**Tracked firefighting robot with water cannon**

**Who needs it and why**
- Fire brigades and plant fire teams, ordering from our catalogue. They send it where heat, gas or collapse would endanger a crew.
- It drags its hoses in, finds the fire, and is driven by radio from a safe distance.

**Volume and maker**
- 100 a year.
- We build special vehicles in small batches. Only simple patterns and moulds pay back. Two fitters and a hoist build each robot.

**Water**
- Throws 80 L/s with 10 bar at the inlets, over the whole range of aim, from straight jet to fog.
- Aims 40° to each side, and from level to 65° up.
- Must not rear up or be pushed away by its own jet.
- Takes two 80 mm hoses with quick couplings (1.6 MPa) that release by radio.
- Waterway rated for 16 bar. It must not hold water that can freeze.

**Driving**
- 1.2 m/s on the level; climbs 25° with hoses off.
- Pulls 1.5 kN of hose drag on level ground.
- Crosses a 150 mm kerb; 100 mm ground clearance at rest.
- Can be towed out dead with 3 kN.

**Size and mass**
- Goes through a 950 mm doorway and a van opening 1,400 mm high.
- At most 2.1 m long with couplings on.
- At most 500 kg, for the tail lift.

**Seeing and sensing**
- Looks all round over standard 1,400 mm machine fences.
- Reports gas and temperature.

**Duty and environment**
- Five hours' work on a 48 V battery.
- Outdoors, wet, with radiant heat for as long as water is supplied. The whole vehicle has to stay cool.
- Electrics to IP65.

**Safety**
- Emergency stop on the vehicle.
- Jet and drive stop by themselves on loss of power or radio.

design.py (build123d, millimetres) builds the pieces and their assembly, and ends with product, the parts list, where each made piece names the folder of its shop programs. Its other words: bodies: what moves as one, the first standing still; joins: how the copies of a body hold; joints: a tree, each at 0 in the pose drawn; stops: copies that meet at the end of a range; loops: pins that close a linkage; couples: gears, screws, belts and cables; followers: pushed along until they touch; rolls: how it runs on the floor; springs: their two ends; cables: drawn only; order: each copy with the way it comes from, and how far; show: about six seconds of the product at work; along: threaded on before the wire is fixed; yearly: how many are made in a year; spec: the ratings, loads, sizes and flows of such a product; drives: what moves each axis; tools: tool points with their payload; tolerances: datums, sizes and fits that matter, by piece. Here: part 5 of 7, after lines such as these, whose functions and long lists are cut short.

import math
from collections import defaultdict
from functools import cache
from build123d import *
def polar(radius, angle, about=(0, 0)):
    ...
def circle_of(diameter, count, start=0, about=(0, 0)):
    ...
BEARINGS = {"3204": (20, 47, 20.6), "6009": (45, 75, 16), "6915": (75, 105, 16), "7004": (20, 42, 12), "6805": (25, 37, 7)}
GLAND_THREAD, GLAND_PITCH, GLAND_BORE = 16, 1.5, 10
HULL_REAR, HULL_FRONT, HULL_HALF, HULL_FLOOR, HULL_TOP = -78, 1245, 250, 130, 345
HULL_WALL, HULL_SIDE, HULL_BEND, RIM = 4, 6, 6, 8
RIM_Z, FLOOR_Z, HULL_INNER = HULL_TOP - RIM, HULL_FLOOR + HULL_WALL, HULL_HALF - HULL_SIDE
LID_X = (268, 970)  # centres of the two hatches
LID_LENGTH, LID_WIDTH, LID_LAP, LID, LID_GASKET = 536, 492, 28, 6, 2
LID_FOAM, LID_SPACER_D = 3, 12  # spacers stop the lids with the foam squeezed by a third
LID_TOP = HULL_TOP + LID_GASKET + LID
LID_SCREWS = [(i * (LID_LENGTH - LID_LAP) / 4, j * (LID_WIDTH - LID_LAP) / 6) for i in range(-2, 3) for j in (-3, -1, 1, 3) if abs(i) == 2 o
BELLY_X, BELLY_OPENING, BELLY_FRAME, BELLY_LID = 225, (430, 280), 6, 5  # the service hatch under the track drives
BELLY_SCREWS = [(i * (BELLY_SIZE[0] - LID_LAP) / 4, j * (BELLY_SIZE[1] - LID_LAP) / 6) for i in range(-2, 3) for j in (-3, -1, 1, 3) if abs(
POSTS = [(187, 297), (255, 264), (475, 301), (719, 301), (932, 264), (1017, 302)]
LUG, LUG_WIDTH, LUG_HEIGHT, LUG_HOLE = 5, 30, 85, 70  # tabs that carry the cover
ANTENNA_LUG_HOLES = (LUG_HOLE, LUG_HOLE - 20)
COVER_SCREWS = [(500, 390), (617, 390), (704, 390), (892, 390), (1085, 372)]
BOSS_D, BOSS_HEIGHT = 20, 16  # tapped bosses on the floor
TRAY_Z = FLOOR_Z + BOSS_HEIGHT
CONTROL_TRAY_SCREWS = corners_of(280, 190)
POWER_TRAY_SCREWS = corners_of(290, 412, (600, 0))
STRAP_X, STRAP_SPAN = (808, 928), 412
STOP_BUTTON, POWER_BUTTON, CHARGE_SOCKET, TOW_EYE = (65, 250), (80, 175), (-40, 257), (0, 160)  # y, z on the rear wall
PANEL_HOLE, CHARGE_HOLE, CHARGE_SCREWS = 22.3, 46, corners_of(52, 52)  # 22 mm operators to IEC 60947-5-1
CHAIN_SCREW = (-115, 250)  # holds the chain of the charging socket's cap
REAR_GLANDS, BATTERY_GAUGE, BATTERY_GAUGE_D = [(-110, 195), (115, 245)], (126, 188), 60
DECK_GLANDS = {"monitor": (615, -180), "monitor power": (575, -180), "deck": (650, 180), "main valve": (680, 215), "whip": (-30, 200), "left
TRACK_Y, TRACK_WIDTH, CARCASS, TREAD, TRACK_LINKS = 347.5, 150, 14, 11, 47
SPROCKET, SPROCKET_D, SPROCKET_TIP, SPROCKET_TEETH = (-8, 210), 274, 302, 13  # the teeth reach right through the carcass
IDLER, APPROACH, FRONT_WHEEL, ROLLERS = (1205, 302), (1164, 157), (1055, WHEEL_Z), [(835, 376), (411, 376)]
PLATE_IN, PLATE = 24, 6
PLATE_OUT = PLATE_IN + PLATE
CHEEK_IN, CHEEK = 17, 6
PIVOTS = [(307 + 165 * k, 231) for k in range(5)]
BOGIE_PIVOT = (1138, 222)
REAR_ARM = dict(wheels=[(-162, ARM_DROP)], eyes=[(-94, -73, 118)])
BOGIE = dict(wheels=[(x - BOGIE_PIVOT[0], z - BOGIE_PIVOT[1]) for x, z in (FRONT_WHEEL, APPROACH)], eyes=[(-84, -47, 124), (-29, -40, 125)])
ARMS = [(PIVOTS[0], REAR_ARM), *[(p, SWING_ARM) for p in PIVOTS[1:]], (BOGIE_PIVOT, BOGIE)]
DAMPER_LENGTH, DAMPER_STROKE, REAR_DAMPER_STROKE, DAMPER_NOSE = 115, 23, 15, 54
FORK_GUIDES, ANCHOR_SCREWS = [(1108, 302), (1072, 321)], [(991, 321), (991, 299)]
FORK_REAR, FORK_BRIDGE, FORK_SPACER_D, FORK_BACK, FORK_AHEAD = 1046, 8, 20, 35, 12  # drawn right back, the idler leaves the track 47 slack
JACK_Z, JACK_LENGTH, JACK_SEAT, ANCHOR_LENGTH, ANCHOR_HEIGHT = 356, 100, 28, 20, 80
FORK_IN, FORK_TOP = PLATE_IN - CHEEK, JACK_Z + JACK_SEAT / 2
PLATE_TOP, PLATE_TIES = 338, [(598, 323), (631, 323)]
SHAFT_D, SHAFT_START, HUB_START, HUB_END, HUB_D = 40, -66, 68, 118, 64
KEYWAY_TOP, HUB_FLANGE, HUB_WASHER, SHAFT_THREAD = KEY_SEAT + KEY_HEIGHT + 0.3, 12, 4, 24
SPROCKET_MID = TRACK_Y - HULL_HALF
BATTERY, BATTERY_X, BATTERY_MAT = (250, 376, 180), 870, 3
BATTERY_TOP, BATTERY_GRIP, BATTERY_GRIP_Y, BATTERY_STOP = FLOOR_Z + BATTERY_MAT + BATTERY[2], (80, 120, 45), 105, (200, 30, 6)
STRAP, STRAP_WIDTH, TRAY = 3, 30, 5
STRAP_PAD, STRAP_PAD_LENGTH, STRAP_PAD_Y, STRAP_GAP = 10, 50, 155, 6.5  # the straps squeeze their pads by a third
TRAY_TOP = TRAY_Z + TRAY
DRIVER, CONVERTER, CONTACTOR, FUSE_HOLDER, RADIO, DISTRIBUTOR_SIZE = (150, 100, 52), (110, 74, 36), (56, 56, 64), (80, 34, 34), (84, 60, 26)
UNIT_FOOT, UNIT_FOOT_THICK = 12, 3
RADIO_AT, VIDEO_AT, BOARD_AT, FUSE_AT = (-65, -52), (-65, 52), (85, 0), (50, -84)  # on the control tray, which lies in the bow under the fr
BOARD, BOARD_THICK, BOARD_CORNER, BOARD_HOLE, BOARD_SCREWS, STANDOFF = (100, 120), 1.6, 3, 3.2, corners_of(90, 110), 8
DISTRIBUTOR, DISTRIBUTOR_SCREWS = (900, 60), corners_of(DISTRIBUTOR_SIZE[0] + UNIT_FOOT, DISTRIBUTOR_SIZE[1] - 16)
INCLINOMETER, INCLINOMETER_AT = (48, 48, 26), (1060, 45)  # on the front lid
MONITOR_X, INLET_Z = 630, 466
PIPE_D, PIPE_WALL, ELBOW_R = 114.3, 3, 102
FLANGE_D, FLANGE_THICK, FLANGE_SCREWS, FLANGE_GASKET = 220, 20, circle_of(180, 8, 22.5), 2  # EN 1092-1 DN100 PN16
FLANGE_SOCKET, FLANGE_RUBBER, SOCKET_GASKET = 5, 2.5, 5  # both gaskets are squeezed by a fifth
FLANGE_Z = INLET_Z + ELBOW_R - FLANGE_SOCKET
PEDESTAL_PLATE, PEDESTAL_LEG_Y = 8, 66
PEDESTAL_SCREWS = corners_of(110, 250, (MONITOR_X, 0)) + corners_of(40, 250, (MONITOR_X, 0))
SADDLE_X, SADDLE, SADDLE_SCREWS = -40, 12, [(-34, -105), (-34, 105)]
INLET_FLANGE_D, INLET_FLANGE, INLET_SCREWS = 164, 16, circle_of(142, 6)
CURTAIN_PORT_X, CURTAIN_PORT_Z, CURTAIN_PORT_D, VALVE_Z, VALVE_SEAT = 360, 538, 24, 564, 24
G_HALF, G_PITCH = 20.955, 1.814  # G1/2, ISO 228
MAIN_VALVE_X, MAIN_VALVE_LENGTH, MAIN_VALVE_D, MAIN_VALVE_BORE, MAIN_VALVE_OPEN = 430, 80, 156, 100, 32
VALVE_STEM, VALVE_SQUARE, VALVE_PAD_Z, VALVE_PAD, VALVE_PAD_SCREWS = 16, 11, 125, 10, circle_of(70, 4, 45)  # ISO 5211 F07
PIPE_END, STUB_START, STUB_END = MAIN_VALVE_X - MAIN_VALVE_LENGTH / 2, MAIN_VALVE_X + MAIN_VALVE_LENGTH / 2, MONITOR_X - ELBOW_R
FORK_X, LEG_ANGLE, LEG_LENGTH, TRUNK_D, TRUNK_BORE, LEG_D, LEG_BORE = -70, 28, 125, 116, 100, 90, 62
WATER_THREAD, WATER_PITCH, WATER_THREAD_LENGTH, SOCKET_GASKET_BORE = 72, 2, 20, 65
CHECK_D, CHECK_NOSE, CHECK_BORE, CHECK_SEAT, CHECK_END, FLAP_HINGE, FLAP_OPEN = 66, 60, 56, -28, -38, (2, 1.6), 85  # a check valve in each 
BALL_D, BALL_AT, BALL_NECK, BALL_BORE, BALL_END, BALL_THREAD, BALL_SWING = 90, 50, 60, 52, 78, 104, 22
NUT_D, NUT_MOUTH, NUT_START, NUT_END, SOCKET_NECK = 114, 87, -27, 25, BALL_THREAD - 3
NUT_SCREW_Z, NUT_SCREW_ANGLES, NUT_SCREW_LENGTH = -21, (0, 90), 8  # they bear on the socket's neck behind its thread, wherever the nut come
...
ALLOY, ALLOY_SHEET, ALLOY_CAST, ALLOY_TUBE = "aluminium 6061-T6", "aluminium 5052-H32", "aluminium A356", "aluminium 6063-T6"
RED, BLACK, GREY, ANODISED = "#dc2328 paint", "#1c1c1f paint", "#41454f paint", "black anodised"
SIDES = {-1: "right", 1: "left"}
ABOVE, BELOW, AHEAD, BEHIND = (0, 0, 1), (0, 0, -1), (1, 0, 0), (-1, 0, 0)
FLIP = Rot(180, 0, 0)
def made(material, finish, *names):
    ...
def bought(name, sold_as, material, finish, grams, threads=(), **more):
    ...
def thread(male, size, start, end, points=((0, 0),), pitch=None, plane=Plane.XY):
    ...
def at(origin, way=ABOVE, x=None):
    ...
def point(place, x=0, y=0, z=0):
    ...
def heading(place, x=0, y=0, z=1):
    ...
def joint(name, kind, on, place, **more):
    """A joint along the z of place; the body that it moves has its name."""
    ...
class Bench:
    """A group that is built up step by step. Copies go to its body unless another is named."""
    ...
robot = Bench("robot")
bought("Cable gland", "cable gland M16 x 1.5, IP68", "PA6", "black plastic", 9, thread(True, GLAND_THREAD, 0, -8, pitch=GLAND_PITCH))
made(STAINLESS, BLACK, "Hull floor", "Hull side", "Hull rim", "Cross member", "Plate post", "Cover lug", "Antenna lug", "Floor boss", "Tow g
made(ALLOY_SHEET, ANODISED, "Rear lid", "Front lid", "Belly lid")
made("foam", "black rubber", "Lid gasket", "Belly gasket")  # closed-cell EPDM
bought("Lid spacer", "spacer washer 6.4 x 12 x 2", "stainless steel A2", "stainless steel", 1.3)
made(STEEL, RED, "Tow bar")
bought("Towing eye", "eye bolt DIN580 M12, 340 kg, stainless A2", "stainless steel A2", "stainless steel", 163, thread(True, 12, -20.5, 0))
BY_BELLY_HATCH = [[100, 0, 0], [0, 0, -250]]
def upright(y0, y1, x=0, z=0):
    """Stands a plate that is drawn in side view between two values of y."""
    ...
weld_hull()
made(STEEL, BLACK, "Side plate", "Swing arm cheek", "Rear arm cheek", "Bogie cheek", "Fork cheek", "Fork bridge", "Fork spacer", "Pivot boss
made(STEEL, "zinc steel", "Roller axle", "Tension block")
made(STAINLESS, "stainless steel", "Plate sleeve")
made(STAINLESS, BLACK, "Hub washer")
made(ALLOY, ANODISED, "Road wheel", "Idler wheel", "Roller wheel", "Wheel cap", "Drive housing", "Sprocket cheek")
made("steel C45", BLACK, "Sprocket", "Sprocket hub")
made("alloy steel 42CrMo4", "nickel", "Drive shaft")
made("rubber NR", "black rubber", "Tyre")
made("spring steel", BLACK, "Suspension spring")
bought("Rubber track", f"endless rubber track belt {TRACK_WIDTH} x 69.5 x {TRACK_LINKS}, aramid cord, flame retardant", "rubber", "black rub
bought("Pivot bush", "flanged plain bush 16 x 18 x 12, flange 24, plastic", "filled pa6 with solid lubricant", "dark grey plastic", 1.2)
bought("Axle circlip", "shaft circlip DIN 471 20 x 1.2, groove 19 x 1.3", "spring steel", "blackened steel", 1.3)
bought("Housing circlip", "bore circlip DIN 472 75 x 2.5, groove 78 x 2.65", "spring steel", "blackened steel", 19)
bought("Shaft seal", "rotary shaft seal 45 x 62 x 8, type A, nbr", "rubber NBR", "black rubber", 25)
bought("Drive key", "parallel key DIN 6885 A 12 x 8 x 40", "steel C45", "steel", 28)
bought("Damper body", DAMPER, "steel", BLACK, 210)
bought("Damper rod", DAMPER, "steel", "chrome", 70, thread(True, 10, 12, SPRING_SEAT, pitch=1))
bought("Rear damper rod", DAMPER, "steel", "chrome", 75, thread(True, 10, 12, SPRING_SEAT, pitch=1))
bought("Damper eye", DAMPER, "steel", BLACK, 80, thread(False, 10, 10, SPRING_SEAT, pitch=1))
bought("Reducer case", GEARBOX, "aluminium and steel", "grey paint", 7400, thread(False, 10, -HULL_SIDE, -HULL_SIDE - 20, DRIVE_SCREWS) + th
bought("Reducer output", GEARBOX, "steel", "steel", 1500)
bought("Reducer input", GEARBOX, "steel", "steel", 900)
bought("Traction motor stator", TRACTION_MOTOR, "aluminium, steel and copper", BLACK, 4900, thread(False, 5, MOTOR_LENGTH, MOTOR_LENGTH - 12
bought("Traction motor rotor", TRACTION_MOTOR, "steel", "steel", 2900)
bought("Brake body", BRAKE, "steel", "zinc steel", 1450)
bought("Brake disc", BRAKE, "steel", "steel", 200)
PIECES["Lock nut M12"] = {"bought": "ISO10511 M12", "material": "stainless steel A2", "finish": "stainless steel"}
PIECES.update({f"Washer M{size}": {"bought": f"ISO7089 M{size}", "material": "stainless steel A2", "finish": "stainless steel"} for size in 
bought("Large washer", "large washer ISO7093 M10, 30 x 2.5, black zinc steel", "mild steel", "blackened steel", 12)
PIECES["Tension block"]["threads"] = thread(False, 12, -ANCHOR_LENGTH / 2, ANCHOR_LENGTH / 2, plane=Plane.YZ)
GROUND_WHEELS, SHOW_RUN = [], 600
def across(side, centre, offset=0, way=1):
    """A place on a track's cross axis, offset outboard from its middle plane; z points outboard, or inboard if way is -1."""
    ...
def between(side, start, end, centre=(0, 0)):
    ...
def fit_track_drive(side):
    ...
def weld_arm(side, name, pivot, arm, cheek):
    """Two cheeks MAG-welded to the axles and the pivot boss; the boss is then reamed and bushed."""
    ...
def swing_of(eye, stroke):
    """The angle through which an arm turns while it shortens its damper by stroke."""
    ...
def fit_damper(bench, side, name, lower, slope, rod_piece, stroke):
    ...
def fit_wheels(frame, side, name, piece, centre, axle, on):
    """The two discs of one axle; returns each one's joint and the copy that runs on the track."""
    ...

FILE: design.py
def fit_running_gear(side):
    word, out = SIDES[side], (0, side, 0)
    sprocket, teeth = fit_track_drive(side)
    frame, axles = Bench(f"{word} track frame"), []
    frame.put("Side plate", between(side, -PLATE_IN, -PLATE_OUT))
    for k, (pivot, arm) in enumerate(ARMS, 1):
        name = f"{word} bogie" if arm is BOGIE else f"{word} swing arm {k}"
        cheek = "Bogie cheek" if arm is BOGIE else "Rear arm cheek" if arm is REAR_ARM else "Swing arm cheek"
        rod, stroke = ("Rear damper rod", REAR_DAMPER_STROKE) if arm is REAR_ARM else ("Damper rod", DAMPER_STROKE)
        bench, shafts = weld_arm(side, name, pivot, arm, cheek)
        swing = round(swing_of(arm["eyes"][0], stroke), 2)
        joint(name, "hinge", "chassis", across(side, pivot, way=side), range=[0, swing])
        for n, (x, z, slope) in enumerate(arm["eyes"]):
            damper = fit_damper(bench, side, f"{word} damper {k + n}", (pivot[0] + x, pivot[1] + z), slope, rod, stroke)
            STOPS.extend({"joint": name, "at": end, "between": damper[:2]} for end in (0, swing) if n == 0)
        frame.add(bench, path=[[15, 0, 0], [0, side * 150, 0]][arm is not BOGIE:])
        for n, ((x, z), shaft) in enumerate(zip(arm["wheels"], shafts)):
            station = (f"{word} approach wheel", "Roller wheel") if n else (f"{word} road wheel {k}", "Road wheel")
            axles.append((*station, (pivot[0] + x, pivot[1] + z), shaft, name))

    fork = Bench(f"{word} idler fork")
    cheek = fork.put("Fork cheek", between(side, -FORK_IN, -FORK_IN - CHEEK))
    shaft = fork.put("Idler axle", across(side, IDLER), weld=cheek)
    bridge = fork.put("Fork bridge", at((FORK_REAR, side * TRACK_Y, JACK_Z), AHEAD), out, weld=cheek)
    spacers = [fork.put("Fork spacer", across(side, centre), weld=cheek) for centre in FORK_GUIDES]
    fork.put("Fork cheek", between(side, FORK_IN, FORK_IN + CHEEK), out, weld=[shaft, bridge, *spacers])
    frame.add(fork, out)  # the jack screw sets it, then its two bolts clamp it in the slots of the side plates
    axles.append((f"{word} idler", "Idler wheel", IDLER, shaft, "chassis"))
    for k, centre in enumerate(ROLLERS, 1):
        axles.append((f"{word} return roller {k}", "Roller wheel", centre, frame.put("Roller axle", between(side, 0, 0, centre), out), "chassis"))
    for centre in POSTS + PLATE_TIES:
        frame.put("Plate sleeve", across(side, centre))
    jack, anchor = Bench(f"{word} jack screw"), ANCHOR_SCREWS[0]
    frame.put("Tension block", between(side, 0, 0, (anchor[0], JACK_Z)), out)
    jack.screws("Hexagon bolt", 12, JACK_LENGTH, at((FORK_REAR - JACK_LENGTH, side * TRACK_Y, JACK_Z), BEHIND), lock=None)
    jack.put("Lock nut M12", at((anchor[0] - ANCHOR_LENGTH / 2, side * TRACK_Y, JACK_Z), BEHIND), AHEAD)
    frame.add(jack, path=[[-70, 0, 0], [0, side * 120, 0]])
    frame.put("Side plate", between(side, PLATE_IN, PLATE_OUT), out)
    outer, inner = across(side, (0, 0), PLATE_OUT), across(side, (0, 0), -PLATE_OUT, -1)
    seen = lambda centres, way: [(x, -way * side * z) for x, z in centres]
    for size, length, washer, centres in ((10, 80, "Large washer", [*PIVOTS, BOGIE_PIVOT]), (10, 80, "Washer M10", FORK_GUIDES), (8, 70, None, UPPER_EYES + PLATE_TIES)):
        frame.screws("Cap screw", size, length, frame.washers(washer, outer, seen(centres, 1)) if washer else outer, seen(centres, 1), lock=None)
        frame.nuts(size, frame.washers(washer, inner, seen(centres, -1)) if centres is FORK_GUIDES else inner, seen(centres, -1))
    for face, way in ((outer, 1), (inner, -1)):
        frame.screws("Cap screw", 6, 16, face, seen(ANCHOR_SCREWS, way))
    running = [pair for axle in axles for pair in fit_wheels(frame, side, *axle)]
    frame.add(sprocket, BEHIND)  # it runs between the discs of the last road wheel, so both go on together
    robot.add(frame, out, 250)
    robot.screws("Cap screw", 10, 80, robot.washers("Large washer", outer, seen(POSTS, 1)), seen(POSTS, 1))
    hub_end = across(side, SPROCKET, HUB_END - SPROCKET_MID)
    robot.put("Hub washer", hub_end, body=sprocket.body)
    robot.screws("Cap screw", 12, 25, hub_end * Pos(0, 0, HUB_WASHER), body=sprocket.body)
    track = robot.copy("Rubber track", between(side, 0, 0))
    robot.step([track], in_place="wound")
    COUPLES.extend({"follows": body, "drive": sprocket.body, "between": [tread, teeth], "belt": track} for body, tread in running)
    road = [[body, tread] for body, tread in running if "road" in body and "outer" in body]
    GROUND_WHEELS.extend([road[0], road[-1]])


for hand in SIDES:
    fit_running_gear(hand)

CONTROL_AT = BOW.location * Pos(0, 0, BOSS_HEIGHT + TRAY)
made(ALLOY_SHEET, "aluminium", "Power tray", "Control tray")
made("galvanised steel DX51D", "zinc steel", "Battery strap")
made("rubber EPDM", "black rubber", "Battery mat")
made("foam", "black rubber", "Strap pad")  # firm closed-cell EPDM
made("FR4", "green", "Controller board")
OPERATOR_THREAD = thread(True, 22, -16, 0, pitch=1.5)
bought("Battery", "LiFePO4 battery 48 V 60 Ah, with protection board, thermistor, isolator and two handles", "steel case and cells", "#2b4f8c paint", 27000)
bought("Traction driver", "brushless motor driver 48 V, 40 A, 80 A peak, CAN, with precharge and brake output", "aluminium", "aluminium", 1100)
bought("Voltage converter", "DC/DC converter 48 V to 24 V, 480 W", "aluminium", "aluminium", 520)
bought("Main contactor", "sealed DC contactor 200 A, coil 24 V", "PA6", "black plastic", 430)
bought("Main fuse", "fuse holder with fuse 160 A 80 V", "PA6", "black plastic", 150)
bought("Command radio", "command radio modem 433 MHz 1 W, CAN, 24 V", "aluminium", "grey paint", 180)
bought("Video transmitter", "four-channel video transmitter 1.4 GHz 2 W, 24 V", "aluminium", "aluminium", 220)
bought("Deck distributor", "M12 distribution box, 10 ports, 24 V 4 A, IP67", "PA6", "yellow plastic", 260)
bought("Inclinometer", "two-axis inclinometer, 45 degrees each way, 24 V 1 W, CAN, IP67", "aluminium", "aluminium", 120)
bought("Board standoff", "hexagon standoff M3 x 8, male and female", "brass", "nickel", 2, thread(True, 3, -5, 0) + thread(False, 3, STANDOFF, STANDOFF - 6))
bought("Emergency stop button", "sealed emergency stop switch, 22 mm, latching mushroom head, 2 NC, IP67", "PA6", "red plastic", 56, OPERATOR_THREAD)
bought("Power button", "latching push button 22 mm, flush, 1 NO", "PA6", "green plastic", 40, OPERATOR_THREAD)
bought("Battery gauge", "round battery charge indicator 60 mm, 48 V 0.5 W, IP67, M16 stud", "ABS", "black plastic", 45, thread(True, GLAND_THREAD, 0, -8, pitch=GLAND_PITCH))
bought("Operator nut", "fixing nut M22 x 1.5", "PA6", "grey plastic", 4, thread(False, 22, 0, 6, pitch=1.5))
bought("Charging socket", "charging socket 60 V 30 A, IP67, with screw cap", "aluminium", BLACK, 260)


def fit_operator(bench, pieces, place, wall, onward=None):
    bench.unit([(piece, None) for piece in pieces], place, travel=60)
    bench.several("Operator nut", place * Pos(0, 0, -wall) * FLIP, [(0, 0)], 45, onward=onward)


def fit_board(bench, place):
    bench.several("Board standoff", place, BOARD_SCREWS, 20)
    bench.put("Controller board", place * Pos(0, 0, STANDOFF), travel=30)
    bench.screws("Cap screw", 3, 6, place * Pos(0, 0, STANDOFF + BOARD_THICK), BOARD_SCREWS)


def fit_unit(bench, piece, size, spot, face):
    bench.put(piece, face * Pos(*spot))
    bench.screws("Cap screw", 4, 8, face * Pos(*spot, UNIT_FOOT_THICK), foot_holes(size), lock=PATCH)


def fit_electrics():
    for piece, spot in (("Emergency stop button", STOP_BUTTON), ("Power button", POWER_BUTTON)):
        fit_operator(robot, [piece], at((HULL_REAR, *spot), BEHIND), HULL_WALL, BY_BELLY_HATCH)
    robot.put("Battery gauge", at((HULL_REAR, *BATTERY_GAUGE), BEHIND))  # with thread sealant
    socket = at((HULL_REAR, *CHARGE_SOCKET), BEHIND)
    robot.put("Charging socket", socket)
    robot.screws("Button screw", 4, 10, socket * Pos(0, 0, 4), CHARGE_SCREWS)
    robot.screws("Button screw", 4, 6, at((HULL_REAR, *CHAIN_SCREW), BEHIND))
    for spot in REAR_GLANDS:
        robot.put("Cable gland", at((HULL_REAR, *spot), BEHIND))
    robot.several("Cable gland", Pos(0, 0, HULL_TOP), DECK_GLANDS.values())
    trays = (("Power tray", Pos(0, 0, TRAY_TOP), POWER_UNITS, POWER_TRAY_SCREWS, [[0, 0, 45], [300, 0, 0], [0, 0, 250]]),
             ("Control tray", CONTROL_AT, CONTROL_UNITS, CONTROL_TRAY_SCREWS, [heading(CONTROL_AT, z=30), [0, 0, 250]]))
    for piece, face, units, screws, path in trays:
        tray = Bench(piece.lower())
        tray.put(piece, face * Pos(0, 0, -TRAY))
        for unit in units:
            fit_unit(tray, *unit, face)
        if units is CONTROL_UNITS:
            fit_board(tray, face * Pos(*BOARD_AT))
        robot.add(tray, path=path)
        robot.screws("Cap screw", 6, 16, face, screws)
    robot.put("Battery mat", Pos(BATTERY_X, 0, FLOOR_Z), travel=320, glue="Hull floor-1")
    robot.put("Battery", Pos(BATTERY_X, 0, FLOOR_Z + BATTERY_MAT), travel=320)
    for x in STRAP_X:
        hoop = Bench(f"battery strap at {x}")
        strap = hoop.put("Battery strap", Pos(x, 0, TRAY_Z))
        for side in SIDES:
            hoop.put("Strap pad", at((x, side * STRAP_PAD_Y, BATTERY_TOP + (STRAP_GAP + STRAP_PAD) / 2), BELOW), travel=200, glue=strap)
        robot.add(hoop, ABOVE, 320)
        robot.screws("Cap screw", 6, 16, Pos(x, 0, TRAY_Z + STRAP), [(0, side * STRAP_SPAN / 2) for side in SIDES])
    for x, piece in zip(LID_X, ("Rear lid", "Front lid")):
        robot.put("Lid gasket", Pos(x, 0, HULL_TOP + (LID_GASKET - LID_FOAM) / 2))
        robot.several("Lid spacer", Pos(x, 0, HULL_TOP), LID_SCREWS)
        lid = Bench(piece.lower())
        plate = lid.put(piece, Pos(x, 0, LID_TOP - LID))
        if piece == "Rear lid":
            for u, v in MAST_FOOT_SCREWS:
                lid.put("Clinch nut", at((MAST[0] + u, MAST[1] + v, LID_TOP - LID), BELOW), press=plate)  # its knurled collar clinches into the lid
            lid.several("Cable gland", Pos(*MAST, LID_TOP), MAST_GLANDS)
        else:
            fit_unit(lid, "Deck distributor", DISTRIBUTOR_SIZE, DISTRIBUTOR, Pos(0, 0, LID_TOP))
            fit_unit(lid, "Inclinometer", INCLINOMETER, INCLINOMETER_AT, Pos(0, 0, LID_TOP))
        robot.add(lid, ABOVE)
        robot.screws("Cap screw", 6, 16, Pos(x, 0, LID_TOP), LID_SCREWS)
    # The rear lid stays shut under mast and pipe. Motors, brakes, reducers, the rear wall's switches and the power tray's rear screws are reached from below.
    belly = at((BELLY_X, 0, HULL_FLOOR), BELOW)
    robot.put("Belly gasket", belly * Pos(0, 0, (LID_GASKET - LID_FOAM) / 2), travel=60)
    robot.several("Lid spacer", belly, BELLY_SCREWS)
    robot.put("Belly lid", belly * Pos(0, 0, LID_GASKET), travel=60)
    robot.screws("Countersunk screw", 6, 16, belly * Pos(0, 0, LID_GASKET + BELLY_LID), BELLY_SCREWS)


bought("Clinch nut", "self-clinching nut M8, stainless, for a 10.5 hole", "stainless steel", "stainless steel", 4, thread(False, 8, -2, 6))
fit_electrics()

made(STAINLESS, "stainless steel", "Main pipe", "Pipe stub", "Monitor flange", "Pedestal foot", "Pedestal leg", "Pipe saddle", "Saddle foot", "Curtain socket", "Curtain pipe")
made("rubber EPDM", "black rubber", "Monitor gasket", "Inlet gasket", "Socket gasket", "Coupling gasket")
made(ALLOY_CAST, RED, "Inlet branch")
made(ALLOY, ANODISED, "Swivel socket", "Swivel nut", "Swivel ball", "Curtain head", "Curtain cap")
made("acetal (POM)", "black plastic", "Ball seat")
bought("Pipe elbow", "butt-weld elbow DN100, 114.3 x 3, 90 degrees, short radius", STAINLESS, "stainless steel", 1330)
COUPLING = "DN80 fire hose quick coupling, 1.6 MPa, with 24 V release"
bought("Hose coupling", COUPLING, "aluminium", ANODISED, 1500, thread(False, BALL_NECK, 58, BALL_END, pitch=1.5))
bought("Hose tail", COUPLING, "aluminium", ANODISED, 1000)
bought("Coupling bumper", COUPLING, "rubber EPDM", "#e2483f plastic", 100)
bought("Curtain valve", "angle solenoid valve G1/2, 24 V 8 W, 16 bar, with 20 mm cutting-ring outlet", "brass", "brass", 620, thread(True, G_HALF, -12, 0, pitch=G_PITCH))
CHECK_VALVE = "dual-plate insert check valve DN65, 16 bar, with EPDM seat and body seal"
bought("Check valve", CHECK_VALVE, "stainless steel 316", "stainless steel", 100)
bought("Check valve flap", CHECK_VALVE, "stainless steel 316", "stainless steel", 20)
bought("Pressure transmitter", "pressure transmitter G1/2, 0 to 25 bar, 24 V 1 W, CAN, IP67", "stainless steel 316", "stainless steel", 150, thread(True, G_HALF, -12, 0, pitch=G_PITCH))
MAIN_VALVE = "three-piece butterfly valve DN100, 16 bar, EPDM seat, weld ends 114.3 x 3, ISO 5211 F07"
bought("Main valve", MAIN_VALVE, STAINLESS, "stainless steel", 4700)
bought("Main valve disc", MAIN_VALVE, STAINLESS, "stainless steel", 800)
QUARTER_TURN = "electric quarter-turn actuator 24 V 70 W, 50 N m, 3 s, shut by its spring without power, with potentiometer, F07, IP67"
bought("Valve actuator", QUARTER_TURN, "aluminium and steel", "grey paint", 6200, thread(False, 8, VALVE_PAD_Z, VALVE_PAD_Z + 14, VALVE_PAD_SCREWS))
bought("Valve actuator output", QUARTER_TURN, "stainless steel", "stainless steel", 300)
bought("Drain valve", "automatic drain valve G1/2, 16 bar, open below 0.3 bar", "stainless steel 316", "stainless steel", 85, thread(True, G_HALF, -12, 0, pitch=G_PITCH))
PIECES["Ball seal"] = {"bought": "ORING 89x3", "material": "rubber EPDM"}


def water_thread(male, face, way=-1):
    return thread(male, WATER_THREAD, 4 * way * male, way * (WATER_THREAD_LENGTH - 1 + male), pitch=WATER_PITCH, plane=face)


PIECES["Inlet branch"]["threads"] = [t for leg in LEGS.values() for t in water_thread(False, leg.offset(LEG_LENGTH))]
PIECES["Swivel socket"]["threads"] = water_thread(True, Plane.XY) + thread(True, BALL_THREAD, BALL_AT - 18, BALL_AT, pitch=2)
PIECES["Swivel nut"]["threads"] = thread(False, BALL_THREAD, NUT_START, -4, pitch=2)
PIECES["Swivel ball"]["threads"] = thread(True, BALL_NECK, BALL_END - 18, BALL_END, pitch=1.5)
PIECES["Curtain pipe"]["threads"] = thread(True, CURTAIN_TUBE, CURTAIN_END - 24, CURTAIN_END, [(CURTAIN_RUN, 0)], 1.5)
PIECES["Curtain head"]["threads"] = thread(False, CURTAIN_TUBE, 0, 22, pitch=1.5) + thread(True, CURTAIN_THREAD, CURTAIN_SEAT + 3, CURTAIN_SEAT + CURTAIN_SPIGOT, pitch=1.5)
PIECES["Curtain cap"]["threads"] = thread(False, CURTAIN_THREAD, CURTAIN_SEAT, CURTAIN_SEAT + CURTAIN_SPIGOT + 1, pitch=1.5)


def fit_socket_gasket(bench, face, body=None):
    bench.put("Socket gasket", face * Pos(0, 0, -WATER_THREAD_LENGTH - 0.9 * SOCKET_GASKET), travel=40, body=body)


def fit_check_valve(word, face):
    parts = [robot.copy("Check valve", face)]
    for k, turn in enumerate((0, 180), 1):
        name, hinge = f"{word} flap {k}", face * Rot(0, 0, turn) * Pos(0, FLAP_HINGE[0], CHECK_SEAT - FLAP_HINGE[1])
        parts.append(robot.copy("Check valve flap", hinge * Rot(-FLAP_OPEN, 0, 0), name))
        joint(name, "hinge", "chassis", hinge * Rot(0, 90, 0), range=[0, FLAP_OPEN], holds_by="load")
        STOPS.append({"joint": name, "at": FLAP_OPEN, "between": [parts[-1], parts[0]]})
    robot.step(parts, heading(face), 80)


def fit_pipework():
    """One TIG weldment, passivated and pressure-tested; the pipe braces the pedestal against the jet's recoil."""
    pipework, top = Bench("pipework"), HULL_TOP + PEDESTAL_PLATE
    pipe = pipework.put("Main pipe", Pos(0, 0, INLET_Z))
    for port in PIPE_PORTS:
        pipework.put("Curtain socket", Pos(0, 0, INLET_Z) * port.location, weld=pipe)
    stem = at((MAIN_VALVE_X, 0, INLET_Z), (0, 1, 0))
    opened = stem * Rot(0, 0, MAIN_VALVE_OPEN)
    main_valve = [pipework.copy("Main valve", stem), pipework.copy("Main valve disc", opened, "main valve")]
    pipework.step(main_valve, AHEAD, 120)  # its middle is taken out while the ends are welded
    JOINS.append([main_valve[0], pipe, "weld"])
    stub = pipework.put("Pipe stub", Pos(0, 0, INLET_Z), AHEAD, weld=main_valve[0])
    pipework.put("Curtain socket", Pos(0, 0, INLET_Z) * STUB_PORT.location, weld=stub)
    elbow = pipework.put("Pipe elbow", Pos(STUB_END, 0, INLET_Z), AHEAD, weld=stub)
    flange = pipework.put("Monitor flange", Pos(MONITOR_X, 0, FLANGE_Z), weld=elbow)
    legs = [pipework.put("Pedestal leg", upright(side * PEDESTAL_LEG_Y, side * (PEDESTAL_LEG_Y + PEDESTAL_PLATE), MONITOR_X, top), (0, side, 0), weld=flange) for side in SIDES]
    pipework.put("Pedestal foot", Pos(0, 0, HULL_TOP), BELOW, weld=legs)
    saddle = pipework.put("Pipe saddle", at((SADDLE_X, 0, INLET_Z), AHEAD), BEHIND, weld=pipe)
    pipework.put("Saddle foot", Pos(0, 0, HULL_TOP), BELOW, weld=saddle)
    mouth = lambda port: Pos(0, 0, INLET_Z) * port.offset(CURTAIN_PORT_Z - INLET_Z - PIPE_D / 2).location
    for port in (PIPE_PORTS[2], STUB_PORT):  # they empty both sides of the main valve onto the sealed lid, which sheds the water under the cover's edges
        pipework.put("Drain valve", mouth(port), travel=16)  # with thread sealant
    robot.add(pipework, ABOVE)
    robot.screws("Hexagon bolt", 8, 16, Pos(0, 0, top), PEDESTAL_SCREWS + SADDLE_SCREWS)

    robot.put("Pressure transmitter", mouth(PIPE_PORTS[1]))  # with thread sealant
    actuator = [robot.copy("Valve actuator", stem), robot.copy("Valve actuator output", opened, "main valve")]
    robot.step(actuator, path=[heading(stem, z=18), [400, 0, 0]])
    robot.screws("Hexagon bolt", 8, 20, stem * Pos(0, 0, VALVE_PAD_Z - VALVE_PAD) * FLIP, VALVE_PAD_SCREWS, onward=[])
    joint("main valve", "hinge", "chassis", stem, range=[-MAIN_VALVE_OPEN, 90 - MAIN_VALVE_OPEN])
    DRIVES.append({"joint": "main valve", "by": actuator, "rated": 50, "peak": 50, "speed": 30})
    port = at((CURTAIN_PORT_X, 0, CURTAIN_PORT_Z), ABOVE, (CURTAIN[0] - CURTAIN_PORT_X, CURTAIN[1], 0))
    valve = robot.put("Curtain valve", port)  # with thread sealant
    robot.put("Curtain pipe", port * Pos(0, 0, VALVE_Z - CURTAIN_PORT_Z), heading(port, 1, 0, 0), crimp=valve)  # the cutting ring and its nut are part of the valve
    robot.put("Inlet gasket", at((SADDLE_X + (FLANGE_RUBBER - FLANGE_GASKET) / 2, 0, INLET_Z), BEHIND))
    robot.put("Inlet branch", Pos(FORK_X, 0, INLET_Z), BEHIND)
    robot.screws("Cap screw", 8, 30, at((SADDLE_X + SADDLE, 0, INLET_Z), AHEAD), INLET_SCREWS, onward=[])


def fit_inlets():
    for side, (down, inward) in HOSE_DROOP.items():
        name, face = f"{SIDES[side]} inlet", Pos(FORK_X, 0, INLET_Z) * LEGS[side].offset(LEG_LENGTH).location
        centre = face * Pos(0, 0, BALL_AT)
        hose = centre * Rot(-side * inward, -down, 0)
        clocked = Rot(0, 0, 0 if side > 0 else -90)  # lock screws on top and outboard
        fit_check_valve(SIDES[side], face)
        fit_socket_gasket(robot, face)
        robot.put("Swivel socket", face * clocked)  # with thread lock
        seal = robot.put("Ball seal", centre * Pos(0, 0, -2))  # seal, ball and seat take silicone grease
        swivel, lean = Bench(name), Vector(heading(hose))
        swivel.put("Swivel nut", centre * clocked)
        swivel.put("Ball seat", centre, heading(face, z=-1))
        ball = swivel.copy("Swivel ball", hose, name)
        straighten = {"at": point(centre), "axis": list(lean.cross(Vector(heading(face))).normalized()), "angle": lean.get_angle(Vector(heading(face)))}
        swivel.step([ball], turn=straighten, path=[heading(face, z=-120)])
        swivel.put("Coupling gasket", hose * Pos(0, 0, BALL_END + (FLANGE_GASKET - FLANGE_RUBBER) / 2), body=name)
        swivel.unit([(piece, name) for piece in ("Hose coupling", "Hose tail", "Coupling bumper")], hose)  # with thread lock; the hose on the tail is left off
        robot.add(swivel, heading(face))
        for angle in NUT_SCREW_ANGLES:
            robot.screws("Button screw", 5, NUT_SCREW_LENGTH, centre * clocked * wall_of(SOCKET_NECK + 2 * NUT_SCREW_LENGTH, angle).location, [(0, NUT_SCREW_Z)])
        lift, sway = (math.floor(math.sqrt(BALL_SWING**2 - other**2)) for other in (inward, down))
        ranges = {"tilt": [down - lift, down + lift], "lean": [inward - sway, inward + sway], "turn": [-180, 180]}  # the true limit is a cone
        joint(name, "ball", "chassis", hose, range=ranges, holds_by=[seal, ball])  # only the seal's drag: a hose pulls it round


fit_pipework()

made(ALLOY_TUBE, BLACK, "Mast column")
made(ALLOY_TUBE, ANODISED, "Lift tube")
made(ALLOY_SHEET, BLACK, "Mast foot", "Head floor")
made(SHEET, RED, "Mast cladding", "Head roof", "Head shell", "Head tail", "Head face")
made("acetal (POM)", "black plastic", "Guide plug")
PIECES["Guide plug"]["threads"] = thread(True, GUIDE, -GUIDE_LENGTH, 0, pitch=GUIDE_PITCH)
for tube, width, guides in (("Lift tube", LIFT_TUBE, LOWER_GUIDES), ("Mast column", COLUMN, UPPER_GUIDES)):
    PIECES[tube]["threads"] = [t for angle in (0, 90, 180, 270) for t in thread(False, GUIDE, 0, -COLUMN_WALL, guides, GUIDE_PITCH, wall_of(width, angle))]
bought("Shoulder screw", "shoulder screw 6 x 10, M5, ISO 7379, stainless A2", "stainless steel A2", "stainless steel", 5.9, thread(True, 5, -9.5, -2.4))
made("stainless steel 303", "stainless steel", "Lower lift pin", "Upper lift pin", "Head spindle")
made("brass C360", "brass", "Head pinion")
made(ALLOY, ANODISED, "Lift cap")
made("rubber EPDM", "black rubber", "Mast wiper", "Head skirt")
LIFT_ACTUATOR = "electric linear actuator 24 V, 500 N, 15 mm/s, stroke 300, self-locking, with potentiometer, end switches and rod seal, IP66"
bought("Lift actuator", LIFT_ACTUATOR, "aluminium and zinc", "aluminium", 920)
bought("Lift actuator rod", LIFT_ACTUATOR, "chromed steel", "chrome", 520)
HEAD_MOTOR = "planetary gear motor with keyed shaft and encoder, 36 mm, 24 V 20 W, 60 rpm, 3 N m, with shaft seal, IP65"
bought("Head motor", HEAD_MOTOR, "steel", "steel", 480, thread(False, 3, 0, -7, circle_of(28, 4, 45)))
bought("Head motor shaft", HEAD_MOTOR, "steel", "steel", 18)
bought("Pin circlip", "shaft circlip DIN 471 10 x 1, groove 9.6 x 1.1", "spring steel", "blackened steel", 0.4)
CAMERA = "sealed video camera, 24 V 4 W, IP68, flange 90"
bought("Camera", CAMERA, "stainless steel", "stainless steel", 620)
bought("Camera window", CAMERA, "glass", "#20262c plastic", 18)
bought("Gas sensor", "six-gas, temperature and humidity sensor module, 24 V 2 W", "ABS", "grey plastic", 310)
bought("Alarm speaker", "waterproof alarm speaker 62 mm, 24 V 5 W", "ABS", "black plastic", 70)
bought("Cable bush", "push-in rubber cable bush, hole 20, bore 14", "rubber EPDM", "black rubber", 2)
PIECES["Head clinch nut"] = {"bought": "CLINCH M4", "material": "stainless steel", "finish": "stainless steel"}
MAST_AT = Pos(*MAST)


def fit_camera(bench, place, length, lock=None):
    bench.unit([("Camera", None), ("Camera window", None)], place)
    bench.screws("Button screw", 4, length, place * Pos(0, 0, 6), CAMERA_SCREWS, lock=lock)


def fit_clinch_nuts(bench, place, points, into, onward=None):
    # Their knurled collars clinch into the sheet
    JOINS.extend([nut, into, "press"] for nut in bench.several("Head clinch nut", place, points, 20, onward=onward))


def fit_guides_and_pin(bench, tube, over_plugs, guides, pin_z):
    """The plugs are set to the other tube as it measures, and locked with a thread lock for plastics."""
    wall = lambda width, angle: MAST_AT * wall_of(width, angle).location
    for angle in (0, 90, 180, 270):
        bench.several("Guide plug", wall(over_plugs, angle), guides)
    bench.screws("Countersunk screw", 5, 12, wall(tube, 270), [(LIFT_OFFSET, pin_z)])
    bench.screws("Set screw", 5, 16, wall(tube, 90), [(-LIFT_OFFSET, pin_z)])

def fit_mast():
    drive, lower_eye = Bench("lift drive"), MAST_AT * Pos(LIFT_OFFSET, 0, LIFT_PINS[0])
    actuator = drive.unit([("Lift actuator", "lift actuator"), ("Lift actuator rod", "lift rod")], lower_eye)
    for piece, z, body in zip(("Lower lift pin", "Upper lift pin"), LIFT_PINS, (None, "mast lift")):
        eye = lambda way: MAST_AT * at((LIFT_OFFSET, 0, z), (0, way, 0))
        pin = drive.put(piece, eye(1), body=body)
        for way in (-1, 1):
            drive.put("Pin circlip", eye(way) * Pos(0, 0, 10.25), body=body, snap=pin)

    turntable, top = Bench("head turntable", "mast lift"), MAST_AT * Pos(0, 0, LIFT_END)
    cap = turntable.put("Lift cap", top)
    slide = top * Pos(*HEAD_DOG, -10)
    dog = turntable.put("Shoulder screw", slide, body="head dog")
    turntable.nuts(5, turntable.washers("Washer M5", slide * FLIP, body="head dog"), body="head dog")
    motor_at = top * Pos(*HEAD_MOTOR_AT, -HEAD_MOTOR_WALL) * Rot(0, 0, 45)
    motor = turntable.unit([("Head motor", None), ("Head motor shaft", "head pinion")], motor_at, BELOW)
    turntable.screws("Countersunk screw", 3, 10, top, HEAD_MOTOR_SCREWS)
    pinion = turntable.put("Head pinion", motor_at * Pos(0, 0, 7), body="head pinion", glue=motor[1])  # keyed, with retaining compound
    rings = [turntable.bearing("6805", top * Pos(0, 0, -k * BEARINGS["6805"][2]), "head pan", "mast lift") for k in (2, 1)]
    turntable.screws("Button screw", 5, 8, top, RACE_SCREWS)
    spindle = turntable.put("Head spindle", top, body="head pan", press=[inner for inner, _ in rings])
    turntable.put("Spindle circlip", top * Pos(0, 0, -14.1) * FLIP, body="head pan", snap=spindle)

    lift = Bench("lift tube", "mast lift")
    lift.put("Lift tube", MAST_AT)
    lift.add(drive, BELOW, 450)
    wiper = lift.put("Mast wiper", MAST_AT * Pos(0, 0, COLUMN_END), body="chassis")
    lift.add(turntable, ABOVE, 160)
    fit_guides_and_pin(lift, LIFT_TUBE, COLUMN - 2 * (COLUMN_WALL + GUIDE_PLAY), LOWER_GUIDES, LIFT_PINS[1])
    for angle in LIFT_CAP_WALLS:
        lift.screws("Countersunk screw", 4, 12, top * wall_of(LIFT_TUBE, angle).location, LIFT_CAP_SCREWS)

    mast = Bench("mast")
    foot = mast.put("Mast foot", MAST_AT * Pos(0, 0, LID_TOP))
    column = mast.put("Mast column", MAST_AT, weld=foot)
    mast.add(lift, ABOVE, 620)
    JOINS.append([wiper, column, "glue"])
    fit_guides_and_pin(mast, COLUMN, COLUMN, UPPER_GUIDES, LIFT_PINS[0])
    robot.add(mast, ABOVE, 800)
    robot.screws("Cap screw", 8, 20, MAST_AT * Pos(0, 0, COLUMN_START), MAST_FOOT_SCREWS)

    joint("mast lift", "slide", "chassis", MAST_AT * Pos(0, 0, GUIDE_Z[1]), range=[0, LIFT_STROKE])
    joint("lift actuator", "hinge", "chassis", lower_eye * Rot(90, 0, 0))
    joint("lift rod", "slide", "lift actuator", lower_eye)
    LOOPS.append({"between": ["lift rod", "mast lift"], "at": point(MAST_AT, LIFT_OFFSET, 0, LIFT_PINS[1]), "axis": [0, 1, 0]})
    joint("head pan", "hinge", "mast lift", top, range=[-180, 180])
    joint("head pinion", "hinge", "mast lift", motor_at)
    ends = [-HEAD_DOG_TRAVEL / 2, HEAD_DOG_TRAVEL / 2]
    joint("head dog", "turn-slide", "mast lift", at(point(slide, z=5), (*polar(1, HEAD_DOG_ANGLE + 90), 0)), about=list(ABOVE), range=ends)
    STOPS.extend({"joint": "head dog.slide", "at": end, "between": [dog, cap]} for end in ends)
    COUPLES.append({"follows": "head pinion", "drive": "head pan", "ratio": -SPINDLE_TEETH / PINION_TEETH, "between": [pinion, spindle]})
    DRIVES.append({"joint": "mast lift", "by": actuator, "rated": 500, "peak": 500, "speed": 15})
    DRIVES.append({"joint": "head pan", "by": motor, "rated": 4, "peak": 8, "speed": 60})


def fit_head():
    for turn in (0, 180):
        half = MAST_AT * Rot(0, 0, turn)
        robot.put("Mast cladding", half, ABOVE, 600)
        robot.screws("Button screw", 4, 6, half * wall_of(COLUMN + 2 * SKIN, 90).location, [(0, z) for z in CLADDING_SIDE_SCREWS])
        for angle, way in ((0, 1), (180, -1)):
            robot.screws("Button screw", 4, 6, half * wall_of(COLUMN + 2 * (SKIN + CLADDING_PLAY), angle).location, [(way * y, z) for y, z in CLADDING_SCREWS])
    for piece in ("Curtain head", "Curtain cap"):
        robot.put(piece, Pos(*CURTAIN, CURTAIN_TOP - CURTAIN_HEAD))  # with thread sealant

    base = MAST_AT * Pos(0, 0, HEAD_Z)
    under = lambda points: [(x, -y) for x, y in points]
    head = Bench("sensor head", "head pan")
    face = head.put("Head face", base)
    fit_clinch_nuts(head, base * Pos(0, 0, HEAD_WALL), FACE_SCREWS, face, [[-40, 0, 0]])
    lens = base * FACE_PLANE.location * Pos(HEAD_CAMERA_Y, 0)
    fit_clinch_nuts(head, lens * Pos(0, 0, -HEAD_WALL) * FLIP, CAMERA_SCREWS, face, [[-40, 0, 0]])
    head.put("Alarm speaker", base * FACE_PLANE.location * Pos(SPEAKER_Y, 0, -HEAD_WALL) * FLIP, glue=face)  # in heat-proof silicone
    fit_camera(head, lens, 12, PATCH)
    floor = head.put("Head floor", base * Pos(0, 0, -HEAD_FLOOR), BELOW)
    head.put("Cable bush", base, press=floor)
    head.put("Head skirt", base * Pos(0, 0, -HEAD_FLOOR), BELOW, glue=floor)  # its lip takes silicone grease
    head.screws("Button screw", 4, 12, base * Pos(0, 0, -HEAD_FLOOR) * FLIP, under(FACE_SCREWS), lock=PATCH)
    fit_unit(head, "Gas sensor", GAS_SENSOR, GAS_SENSOR_AT, base)
    pin, = head.screws("Cap screw", 5, 16, base, [HEAD_PIN])
    FOLLOWERS.append({"joint": "head dog.slide", "between": ["Shoulder screw-1", pin], "pushed": True})
    robot.add(head, ABOVE)
    robot.screws("Button screw", 4, 12, base, SPINDLE_SCREWS, "head pan", lock=PATCH)
    hood = Bench("head shell", "head pan")
    shell = hood.put("Head shell", base)
    fit_clinch_nuts(hood, base * Pos(0, 0, HEAD_WALL), HEAD_SCREWS, shell, [[260, 0, 0]])
    for seat in ROOF_SEATS:
        fit_clinch_nuts(hood, base * seat.offset(-ROOF - HEAD_WALL).location * FLIP, [(0, 0)], shell, [[260, 0, 0]])
    hood.put("Head tail", base, BEHIND, weld=shell)  # the open corners of shell, tail and face are welded and ground too
    hood.put("Head roof", base)
    for seat in ROOF_SEATS:
        hood.screws("Button screw", 4, 8, base * seat.location, lock=PATCH)
    robot.add(hood, path=[[-12, 0, 110]])
    robot.screws("Button screw", 4, 12, base * Pos(0, 0, -HEAD_FLOOR) * FLIP, HEAD_SCREWS, "head pan", lock=PATCH)


bought("Spindle circlip", "shaft circlip DIN 471 25 x 1.2, groove 23.9 x 1.3", "spring steel", "blackened steel", 1.9)
fit_mast()

made(SHEET, RED, "Deck panel", "Hood deck", "Bonnet panel", "Cover side", "Hood side", "Rear panel", "Nose panel", "Rear hump", "Curtain duct")
made(SHEET, GREY, "Nose ridge", "Duct cover")
made(ALLOY_SHEET, ANODISED, "Deck doubler")
made(SHEET, BLACK, "Rear plinth", "Front plinth", "Lamp bezel")
made("mild steel S235", RED, "Seam tab")
made("mild steel S235", BLACK, "Antenna bracket")
HEADLAMP = "LED headlamp 24 V 20 W, IP67, recessed"
bought("Headlamp", HEADLAMP, "aluminium", BLACK, 420, thread(False, 4, 0, -8, LAMP_SCREWS))
bought("Headlamp lens", HEADLAMP, "PC", "clear", 20)
bought("Obstacle sensor", "ultrasonic obstacle sensor, two heads, 24 V 1 W, IP67", "ABS", "black plastic", 160)
bought("Pilot lamp", "signal lamp 22 mm, 24 V, red dome", "PC", "#b5121b plastic", 30, OPERATOR_THREAD)
bought("Whip antenna", "whip antenna 433 MHz, bulkhead base", "stainless steel", "stainless steel", 90, thread(True, 22, -14, 0, pitch=1.5))
bought("Rod antenna", "glass fibre rod antenna 1.4 GHz, spring base", "glass fibre", "#c9c9d2 plastic", 260, thread(True, 22, -14, 0, pitch=1.5))
for piece, unit, grams in (("Pilot lamp flange", "Pilot lamp", 5), ("Whip flange", "Whip antenna", 3), ("Antenna base", "Rod antenna", 15)):
    bought(piece, PIECES[unit]["bought"], "PA6", "black plastic", grams)
bought("Grommet", "rubber grommet, hole 20, bore 14, panel 1.5", "rubber EPDM", "black rubber", 3)


def fit_cover():
    """The panels are TIG-welded, ground and powder-coated. The cover is lowered over mast and curtain pipe; the front hood
    slides off forward with the monitor in place, and opens the way to the battery and its plugs, the fuse, the radios and the hull's board."""
    cover, front = Bench("cover"), Bench("front hood")
    wall = lambda side: upright(side * (WALL_Y - SKIN), side * WALL_Y)
    deck = cover.put("Deck panel", Pos())
    walls = [cover.put("Cover side", wall(side), BELOW, weld=deck) for side in SIDES]
    rear = cover.put("Rear panel", at((COVER_REAR, 0, 0), AHEAD), BEHIND, weld=[deck, *walls])
    cover.put("Rear hump", Pos(), weld=deck)
    cover.put("Curtain duct", Pos(), weld=deck)
    foredeck = front.put("Hood deck", Pos())
    bonnet = front.put("Bonnet panel", Pos(), AHEAD, weld=foredeck)
    cheeks = [front.put("Hood side", wall(side), BELOW, weld=[foredeck, bonnet]) for side in SIDES]
    front.put("Nose panel", Pos(), AHEAD, weld=[bonnet, *cheeks])
    front.put("Nose ridge", Pos(), weld=bonnet)
    seam = [(Pos(SEAM_SCREW_X, side * SEAM_SCREW_Y, DECK_Z), foredeck) for side in SIDES]
    seam += [(at((SEAM_SCREW_X, side * WALL_Y, z), (0, side, 0)), cheek) for side, cheek in zip(SIDES, cheeks) for z in SEAM_SCREW_Z]
    for place, panel in seam:
        front.put("Seam tab", place * Pos(0, 0, -SKIN - LUG), BEHIND, weld=panel)
    for bench, piece, panel, spot in zip((cover, front), ("Rear plinth", "Front plinth"), (deck, foredeck), PLINTH_GROMMETS):
        plinth = bench.put(piece, Pos(), weld=panel)
        bench.put("Grommet", Pos(*spot, PLINTH_Z), snap=plinth)
    for side in SIDES:
        lamp = nose_corner(side).location * Pos(side * LAMP_AT[0], LAMP_AT[1])
        front.unit([("Headlamp", None), ("Headlamp lens", None)], lamp * Pos(0, 0, -SKIN), heading(lamp, z=-1))
        front.put("Lamp bezel", lamp if side > 0 else lamp * Pos(0, 0, LAMP_BEZEL) * Rot(0, 180, 0), heading(lamp))
        front.screws("Button screw", 4, 12, lamp * Pos(0, 0, LAMP_BEZEL), LAMP_SCREWS, lock=PATCH)
        cover.put("Grommet", at((COVER_REAR, side * (AERIAL_Y - 45), HULL_TOP + 45), BEHIND), snap=rear)
    lens, sensor = (NOSE_FACE.location * Pos(0, z) for z in (NOSE_CAMERA_Z, OBSTACLE_Z))
    fit_camera(front, lens, 16)
    front.put("Obstacle sensor", sensor)
    front.screws("Button screw", 4, 16, sensor * Pos(0, 0, 6), OBSTACLE_SCREWS, lock=None)
    for place, points in ((lens, CAMERA_SCREWS), (sensor, OBSTACLE_SCREWS)):
        front.nuts(4, place * Pos(0, 0, -SKIN) * FLIP, points)
    cover.put("Deck doubler", MAST_AT * Pos(0, 0, DECK_Z - SKIN - DOUBLER), BELOW, 300)
    cover.screws("Button screw", 4, 6, MAST_AT * Pos(0, 0, DECK_Z), DECK_SCREWS)
    cover.put("Duct cover", DUCT_BACK.location)
    cover.screws("Button screw", 4, 10, DUCT_BACK.offset(SKIN).location, DUCT_SCREWS, lock=None)
    cover.nuts(4, DUCT_BACK.offset(-SKIN).location * FLIP, DUCT_SCREWS, onward=[[0, -150, 0]])
    for spot in PILOT_LAMPS:
        fit_operator(cover, ["Pilot lamp", "Pilot lamp flange"], Pos(*spot, DECK_Z), SKIN)
    fit_operator(cover, ["Whip antenna", "Whip flange"], Pos(*WHIP, HUMP_Z), SKIN)

    robot.put("Monitor gasket", Pos(MONITOR_X, 0, RISER_Z - (FLANGE_GASKET + FLANGE_RUBBER) / 2))
    robot.put("Riser", Pos(MONITOR_X, 0, RISER_Z))
    robot.screws("Hexagon bolt", 16, 40, Pos(MONITOR_X, 0, RISER_Z + FLANGE_THICK), FLANGE_SCREWS)
    robot.add(cover, ABOVE, 850)
    robot.add(front, AHEAD, 700)
    for place, _ in seam:
        robot.screws("Button screw", 5, 8, place)
    for side in SIDES:
        for x, z in COVER_SCREWS:
            robot.screws("Button screw", 5, 8, at((x, side * WALL_Y, z), (0, side, 0)))
        robot.put("Antenna bracket", Pos(COVER_REAR, side * AERIAL_Y, AERIAL_Z), BEHIND)
        for height in ANTENNA_LUG_HOLES:
            robot.screws("Button screw", 5, 12, at((COVER_REAR - AERIAL_BRACKET, side * AERIAL_Y, HULL_TOP + height), BEHIND))
        fit_operator(robot, ["Rod antenna", "Antenna base"], Pos(AERIAL_X, side * AERIAL_Y, AERIAL_Z), AERIAL_BRACKET)


fit_cover()
fit_head()
fit_inlets()

made(ALLOY_CAST, RED, "Riser", "Pan housing", "Tilt housing", "Return bend", "Outlet elbow")
made(ALLOY, RED, "Pan retainer", "Worm cover")
made("stainless steel 420", "stainless steel", "Worm")
made("stainless steel 303", "stainless steel", "Baffle stem")
made(STAINLESS, "stainless steel", "Swivel sleeve", "Nozzle spider")
made(ALLOY, ANODISED, "Hand knob", "Nozzle base", "Fog sleeve", "Baffle", "Nozzle clamp")
made(ALLOY, "aluminium", "Nozzle barrel")
made(ALLOY_SHEET, BLACK, "Box plate")
made(ALLOY_CAST, BLACK, "Junction box")
made("foam", "black rubber", "Box gasket")  # closed-cell EPDM
made("rubber EPDM", "black rubber", "Nozzle bumper")
for axis, rating in (("Pan", "60 W, 43 rpm, 9.5 N m"), ("Tilt", "80 W, 43 rpm, 12.5 N m")):
    sold_as = f"planetary gear motor 52 mm, 24 V, {rating}, encoder, IP67"
    bought(f"{axis} motor", sold_as, "steel", BLACK, 1350 if axis == "Pan" else 1800)
    bought(f"{axis} motor shaft", sold_as, "steel", "steel", 45)
NOZZLE_ACTUATOR = f"electric linear actuator 24 V, 600 N, 6 mm/s, stroke {FOG_STROKE}, self-locking, with potentiometer, IP67"
bought("Nozzle actuator", NOZZLE_ACTUATOR, "aluminium", BLACK, 950, thread(False, 5, 0, 12, ACTUATOR_SCREWS))
bought("Nozzle actuator rod", NOZZLE_ACTUATOR, "stainless steel", "chrome", 120)
bought("Jet camera", "sealed video camera, 24 V 4 W, IP68, barrel 74", "stainless steel", "stainless steel", 750, thread(False, 5, 0, 12, JET_CAMERA_SCREWS))
bought("Pressure gauge", "pressure gauge 50 mm, back entry G1/4, 16 bar", "stainless steel", "stainless steel", 130, thread(True, GAUGE_THREAD, -11, 0, pitch=GAUGE_PITCH))
bought("Box spacer", "spacer washer 4.3 x 8 x 2", "stainless steel A2", "stainless steel", 0.6)
bought("Worm wheel", "throated worm wheel, module 3, 32 teeth, for one right-hand start, ordered with bore 76 H7 and two keyways", "bronze CuSn12Ni", "bronze", 680)
bought("Wheel key", "parallel key DIN6885 A 5 x 5 x 25, steel C45", "steel C45", "steel", 4.7)
bought("Worm shim", "shim ring 30 x 42 x 1, steel, DIN 988", "steel strip, cold rolled", "steel", 5.3)
bought("Dog screw", "socket head cap screw M10 x 10 with dog point, stainless A2", "stainless steel A2", "stainless steel", 18, thread(True, DOG_SIZE, DOG_POINT[1] - DOG_LENGTH, 0))
bought("Worm seal", "rotary shaft seal 12 x 22 x 7, type A, nbr", "rubber NBR", "black rubber", 4)
bought("Sleeve bush", "plain bush 80 x 85 x 60, plastic, for use under water", "filled POM with solid lubricant", "dark grey plastic", 56)
PIECES["Swivel seal"] = {"bought": "ORING 70x3", "material": "rubber NBR"}  # it bears both water and the worm's grease
PIECES["Barrel seal"] = {"bought": "ORING 69x3", "material": "rubber EPDM"}
PIECES["Sleeve seal"] = {"bought": "ORING 75x3", "material": "rubber EPDM"}
PIECES["Riser"]["threads"] = water_thread(False, RISER_FACE)
PIECES["Swivel sleeve"]["threads"] = water_thread(True, Plane.XY.offset(SLEEVE_SHOULDER), 1)
PIECES["Outlet elbow"]["threads"] = water_thread(False, OUTLET_INLET) + water_thread(False, OUTLET_FACE)
PIECES["Nozzle base"]["threads"] = water_thread(True, Plane.XY.offset(OUTLET_END)) + thread(False, WATER_THREAD, BASE_END - BASE_MOUTH, BASE_END - WATER_THREAD_LENGTH + 1, pitch=WATER_PITCH)
PIECES["Nozzle barrel"]["threads"] = water_thread(True, Plane.XY.offset(BASE_END))

PAN_AT = Pos(MONITOR_X, 0, PAN_Z)
TILT_X, TILT_Z = polar(2 * RETURN_R, BEND_RISE, (MONITOR_X, BEND_Z))
TILT_AT = at((TILT_X, TILT_Y, TILT_Z), (0, 1, 0))
JET = polar(1, ELEVATION)
JET_AT = at((TILT_X, TILT_Y + SLEEVE_SHOULDER + OUTLET_FACE.origin.Z, TILT_Z), (JET[0], 0, JET[1]), BELOW)
BOX_AT = PAN_AT * BARREL_BACK.location * Pos(0, BOX_Z - PAN_Z, BOX_PLATE)


def sleeve_group(name, place, inner, outer):
    """A swivel sleeve with its worm wheel, pressure seal, dust seal and two bearings; the rated jet puts at most 9 kN on a row that bears 22 at rest."""
    bench = Bench(name, inner)
    sleeve = bench.put("Swivel sleeve", place)
    for seat in WHEEL_KEY_SEATS:
        bench.put("Wheel key", place * seat.location, travel=20, press=sleeve)
    wheel = bench.put("Worm wheel", place, heading(place, z=-1), press=sleeve)
    for end in (place, place * FLIP):
        race, _ = bench.bearing("6915", end * Pos(0, 0, RACE_Z), inner, outer)
        JOINS.append([race, sleeve, "press"])
        bench.put("Swivel seal", end * Pos(0, 0, SEAL_Z))
    return bench, wheel


def fit_dogs(bench, axis, place, face, lug, body):
    limits = next(each["range"] for each in JOINTS if each["name"] == axis)
    for seat, end in zip(dog_seats(face), limits[::-1]):
        screw = bench.put("Dog screw", place * seat.location, travel=DOG_LENGTH + 4, body=body)  # with thread lock
        STOPS.append({"joint": axis, "at": end, "between": [screw, lug]})


def fit_worm(bench, axis, place, motor_end, gland_turn, angle=0):
    """Worm, bearings, gearmotor and hand knob; the worm's z points to the knob, and angle is that of its wheel. Cover and motor lie in flange
    sealant. Packed with synthetic worm gear grease (PAO, NLGI 1), the hardened worm passes 40 % and locks itself."""
    body = f"{axis.lower()} worm"
    shaft = place * facing((WORM_X, 0, 0), (0, -motor_end, 0), BEHIND).location
    rotor = shaft * Rot(0, 0, 180 + WHEEL_TEETH * angle)
    worm = bench.copy("Worm", rotor, body)
    bench.step([worm], path=[heading(shaft, z=150)], lead=math.pi * MODULE, at=point(shaft))
    for end in (shaft, shaft * FLIP):
        inner, _ = bench.bearing("7004", end * Pos(0, 0, WORM_BEARING), body, "pan", travel=60)
        JOINS.append([inner, worm, "press"])
    face = shaft * Pos(0, 0, BARREL_END)
    # The gap under the cover is measured, and filled from rings of 0.1, 0.15, 0.2, 0.3, 0.5 and 1 for an end play under 0.05; drawn as one ring
    bench.put("Worm shim", shaft * Pos(0, 0, WORM_BEARING + BEARINGS["7004"][2]), travel=60)
    cover = bench.put("Worm cover", face, travel=60)
    bench.put("Worm seal", face * Pos(0, 0, 1), travel=60, press=cover)
    bench.screws("Cap screw", 5, 16, face * Pos(0, 0, END_PLATE), BARREL_SCREWS)
    bench.put("Hand knob", rotor, body=body)
    bench.screws("Set screw", 5, 8, rotor * at((KNOB_HUB / 2, 0, KNOB_START + 6), AHEAD), body=body)
    face = shaft * FLIP * Pos(0, 0, BARREL_END)
    motor = [bench.copy(f"{axis} motor", face * Rot(0, 0, gland_turn)), bench.copy(f"{axis} motor shaft", rotor * FLIP * Pos(0, 0, BARREL_END), body)]
    bench.step(motor, heading(face), 40)
    bench.screws("Cap screw", 5, 16, face * Pos(0, 0, END_PLATE), BARREL_SCREWS, onward=[])
    joint(body, "hinge", "pan", shaft)
    return worm, motor


def build_nozzle():
    nozzle, along = Bench("nozzle", "tilt"), lambda z: JET_AT * Pos(0, 0, z)
    nozzle.put("Nozzle base", JET_AT)
    stem = Bench("baffle stem", "tilt")
    stem.put("Baffle stem", JET_AT)
    stem.put("Nozzle spider", along(SPIDER_AT), heading(JET_AT, z=-1))
    stem.screws("Cap screw", 10, 30, along(SPIDER_AT) * FLIP)
    nozzle.add(stem, heading(JET_AT))
    tube = Bench("nozzle barrel", "tilt")
    barrel = tube.put("Nozzle barrel", JET_AT)
    tube.put("Barrel seal", along(BASE_END - BASE_MOUTH / 2), heading(JET_AT, z=-1))
    nozzle.add(tube, heading(JET_AT), 280)  # with thread lock
    nozzle.put("Nozzle clamp", JET_AT, travel=280, clamp=barrel)
    nozzle.screws("Cap screw", 6, 30, JET_AT * CLAMP_SCREW.location)
    actuator = nozzle.unit([("Nozzle actuator", None), ("Nozzle actuator rod", "nozzle sleeve")], along(CLAMP_END), heading(JET_AT, 0, 1, 0))
    mounting = nozzle.steps.pop()
    nozzle.put("Sleeve seal", along(FOG_SEAL))
    shaper = Bench("fog sleeve", "nozzle sleeve")
    sleeve = shaper.put("Fog sleeve", JET_AT)
    shaper.put("Sleeve bush", JET_AT, heading(JET_AT, z=-1), press=sleeve)
    nozzle.add(shaper, heading(JET_AT))
    nozzle.steps.append(mounting)
    nozzle.put("Jet camera", along(CLAMP_END), heading(JET_AT, 0, -1, 0))
    nozzle.screws("Cap screw", 5, 30, along(CLAMP_START) * Rot(0, 180, 0), ACTUATOR_SCREWS + JET_CAMERA_SCREWS)
    nozzle.screws("Cap screw", 6, 30, JET_AT * FOG_PIN_SEAT.offset(FOG_EYE).location, body="nozzle sleeve")
    nozzle.put("Baffle", JET_AT)
    nozzle.screws("Cap screw", 10, 45, along(BAFFLE_END))
    nozzle.put("Nozzle bumper", JET_AT, body="nozzle sleeve", glue=sleeve)
    return nozzle, actuator
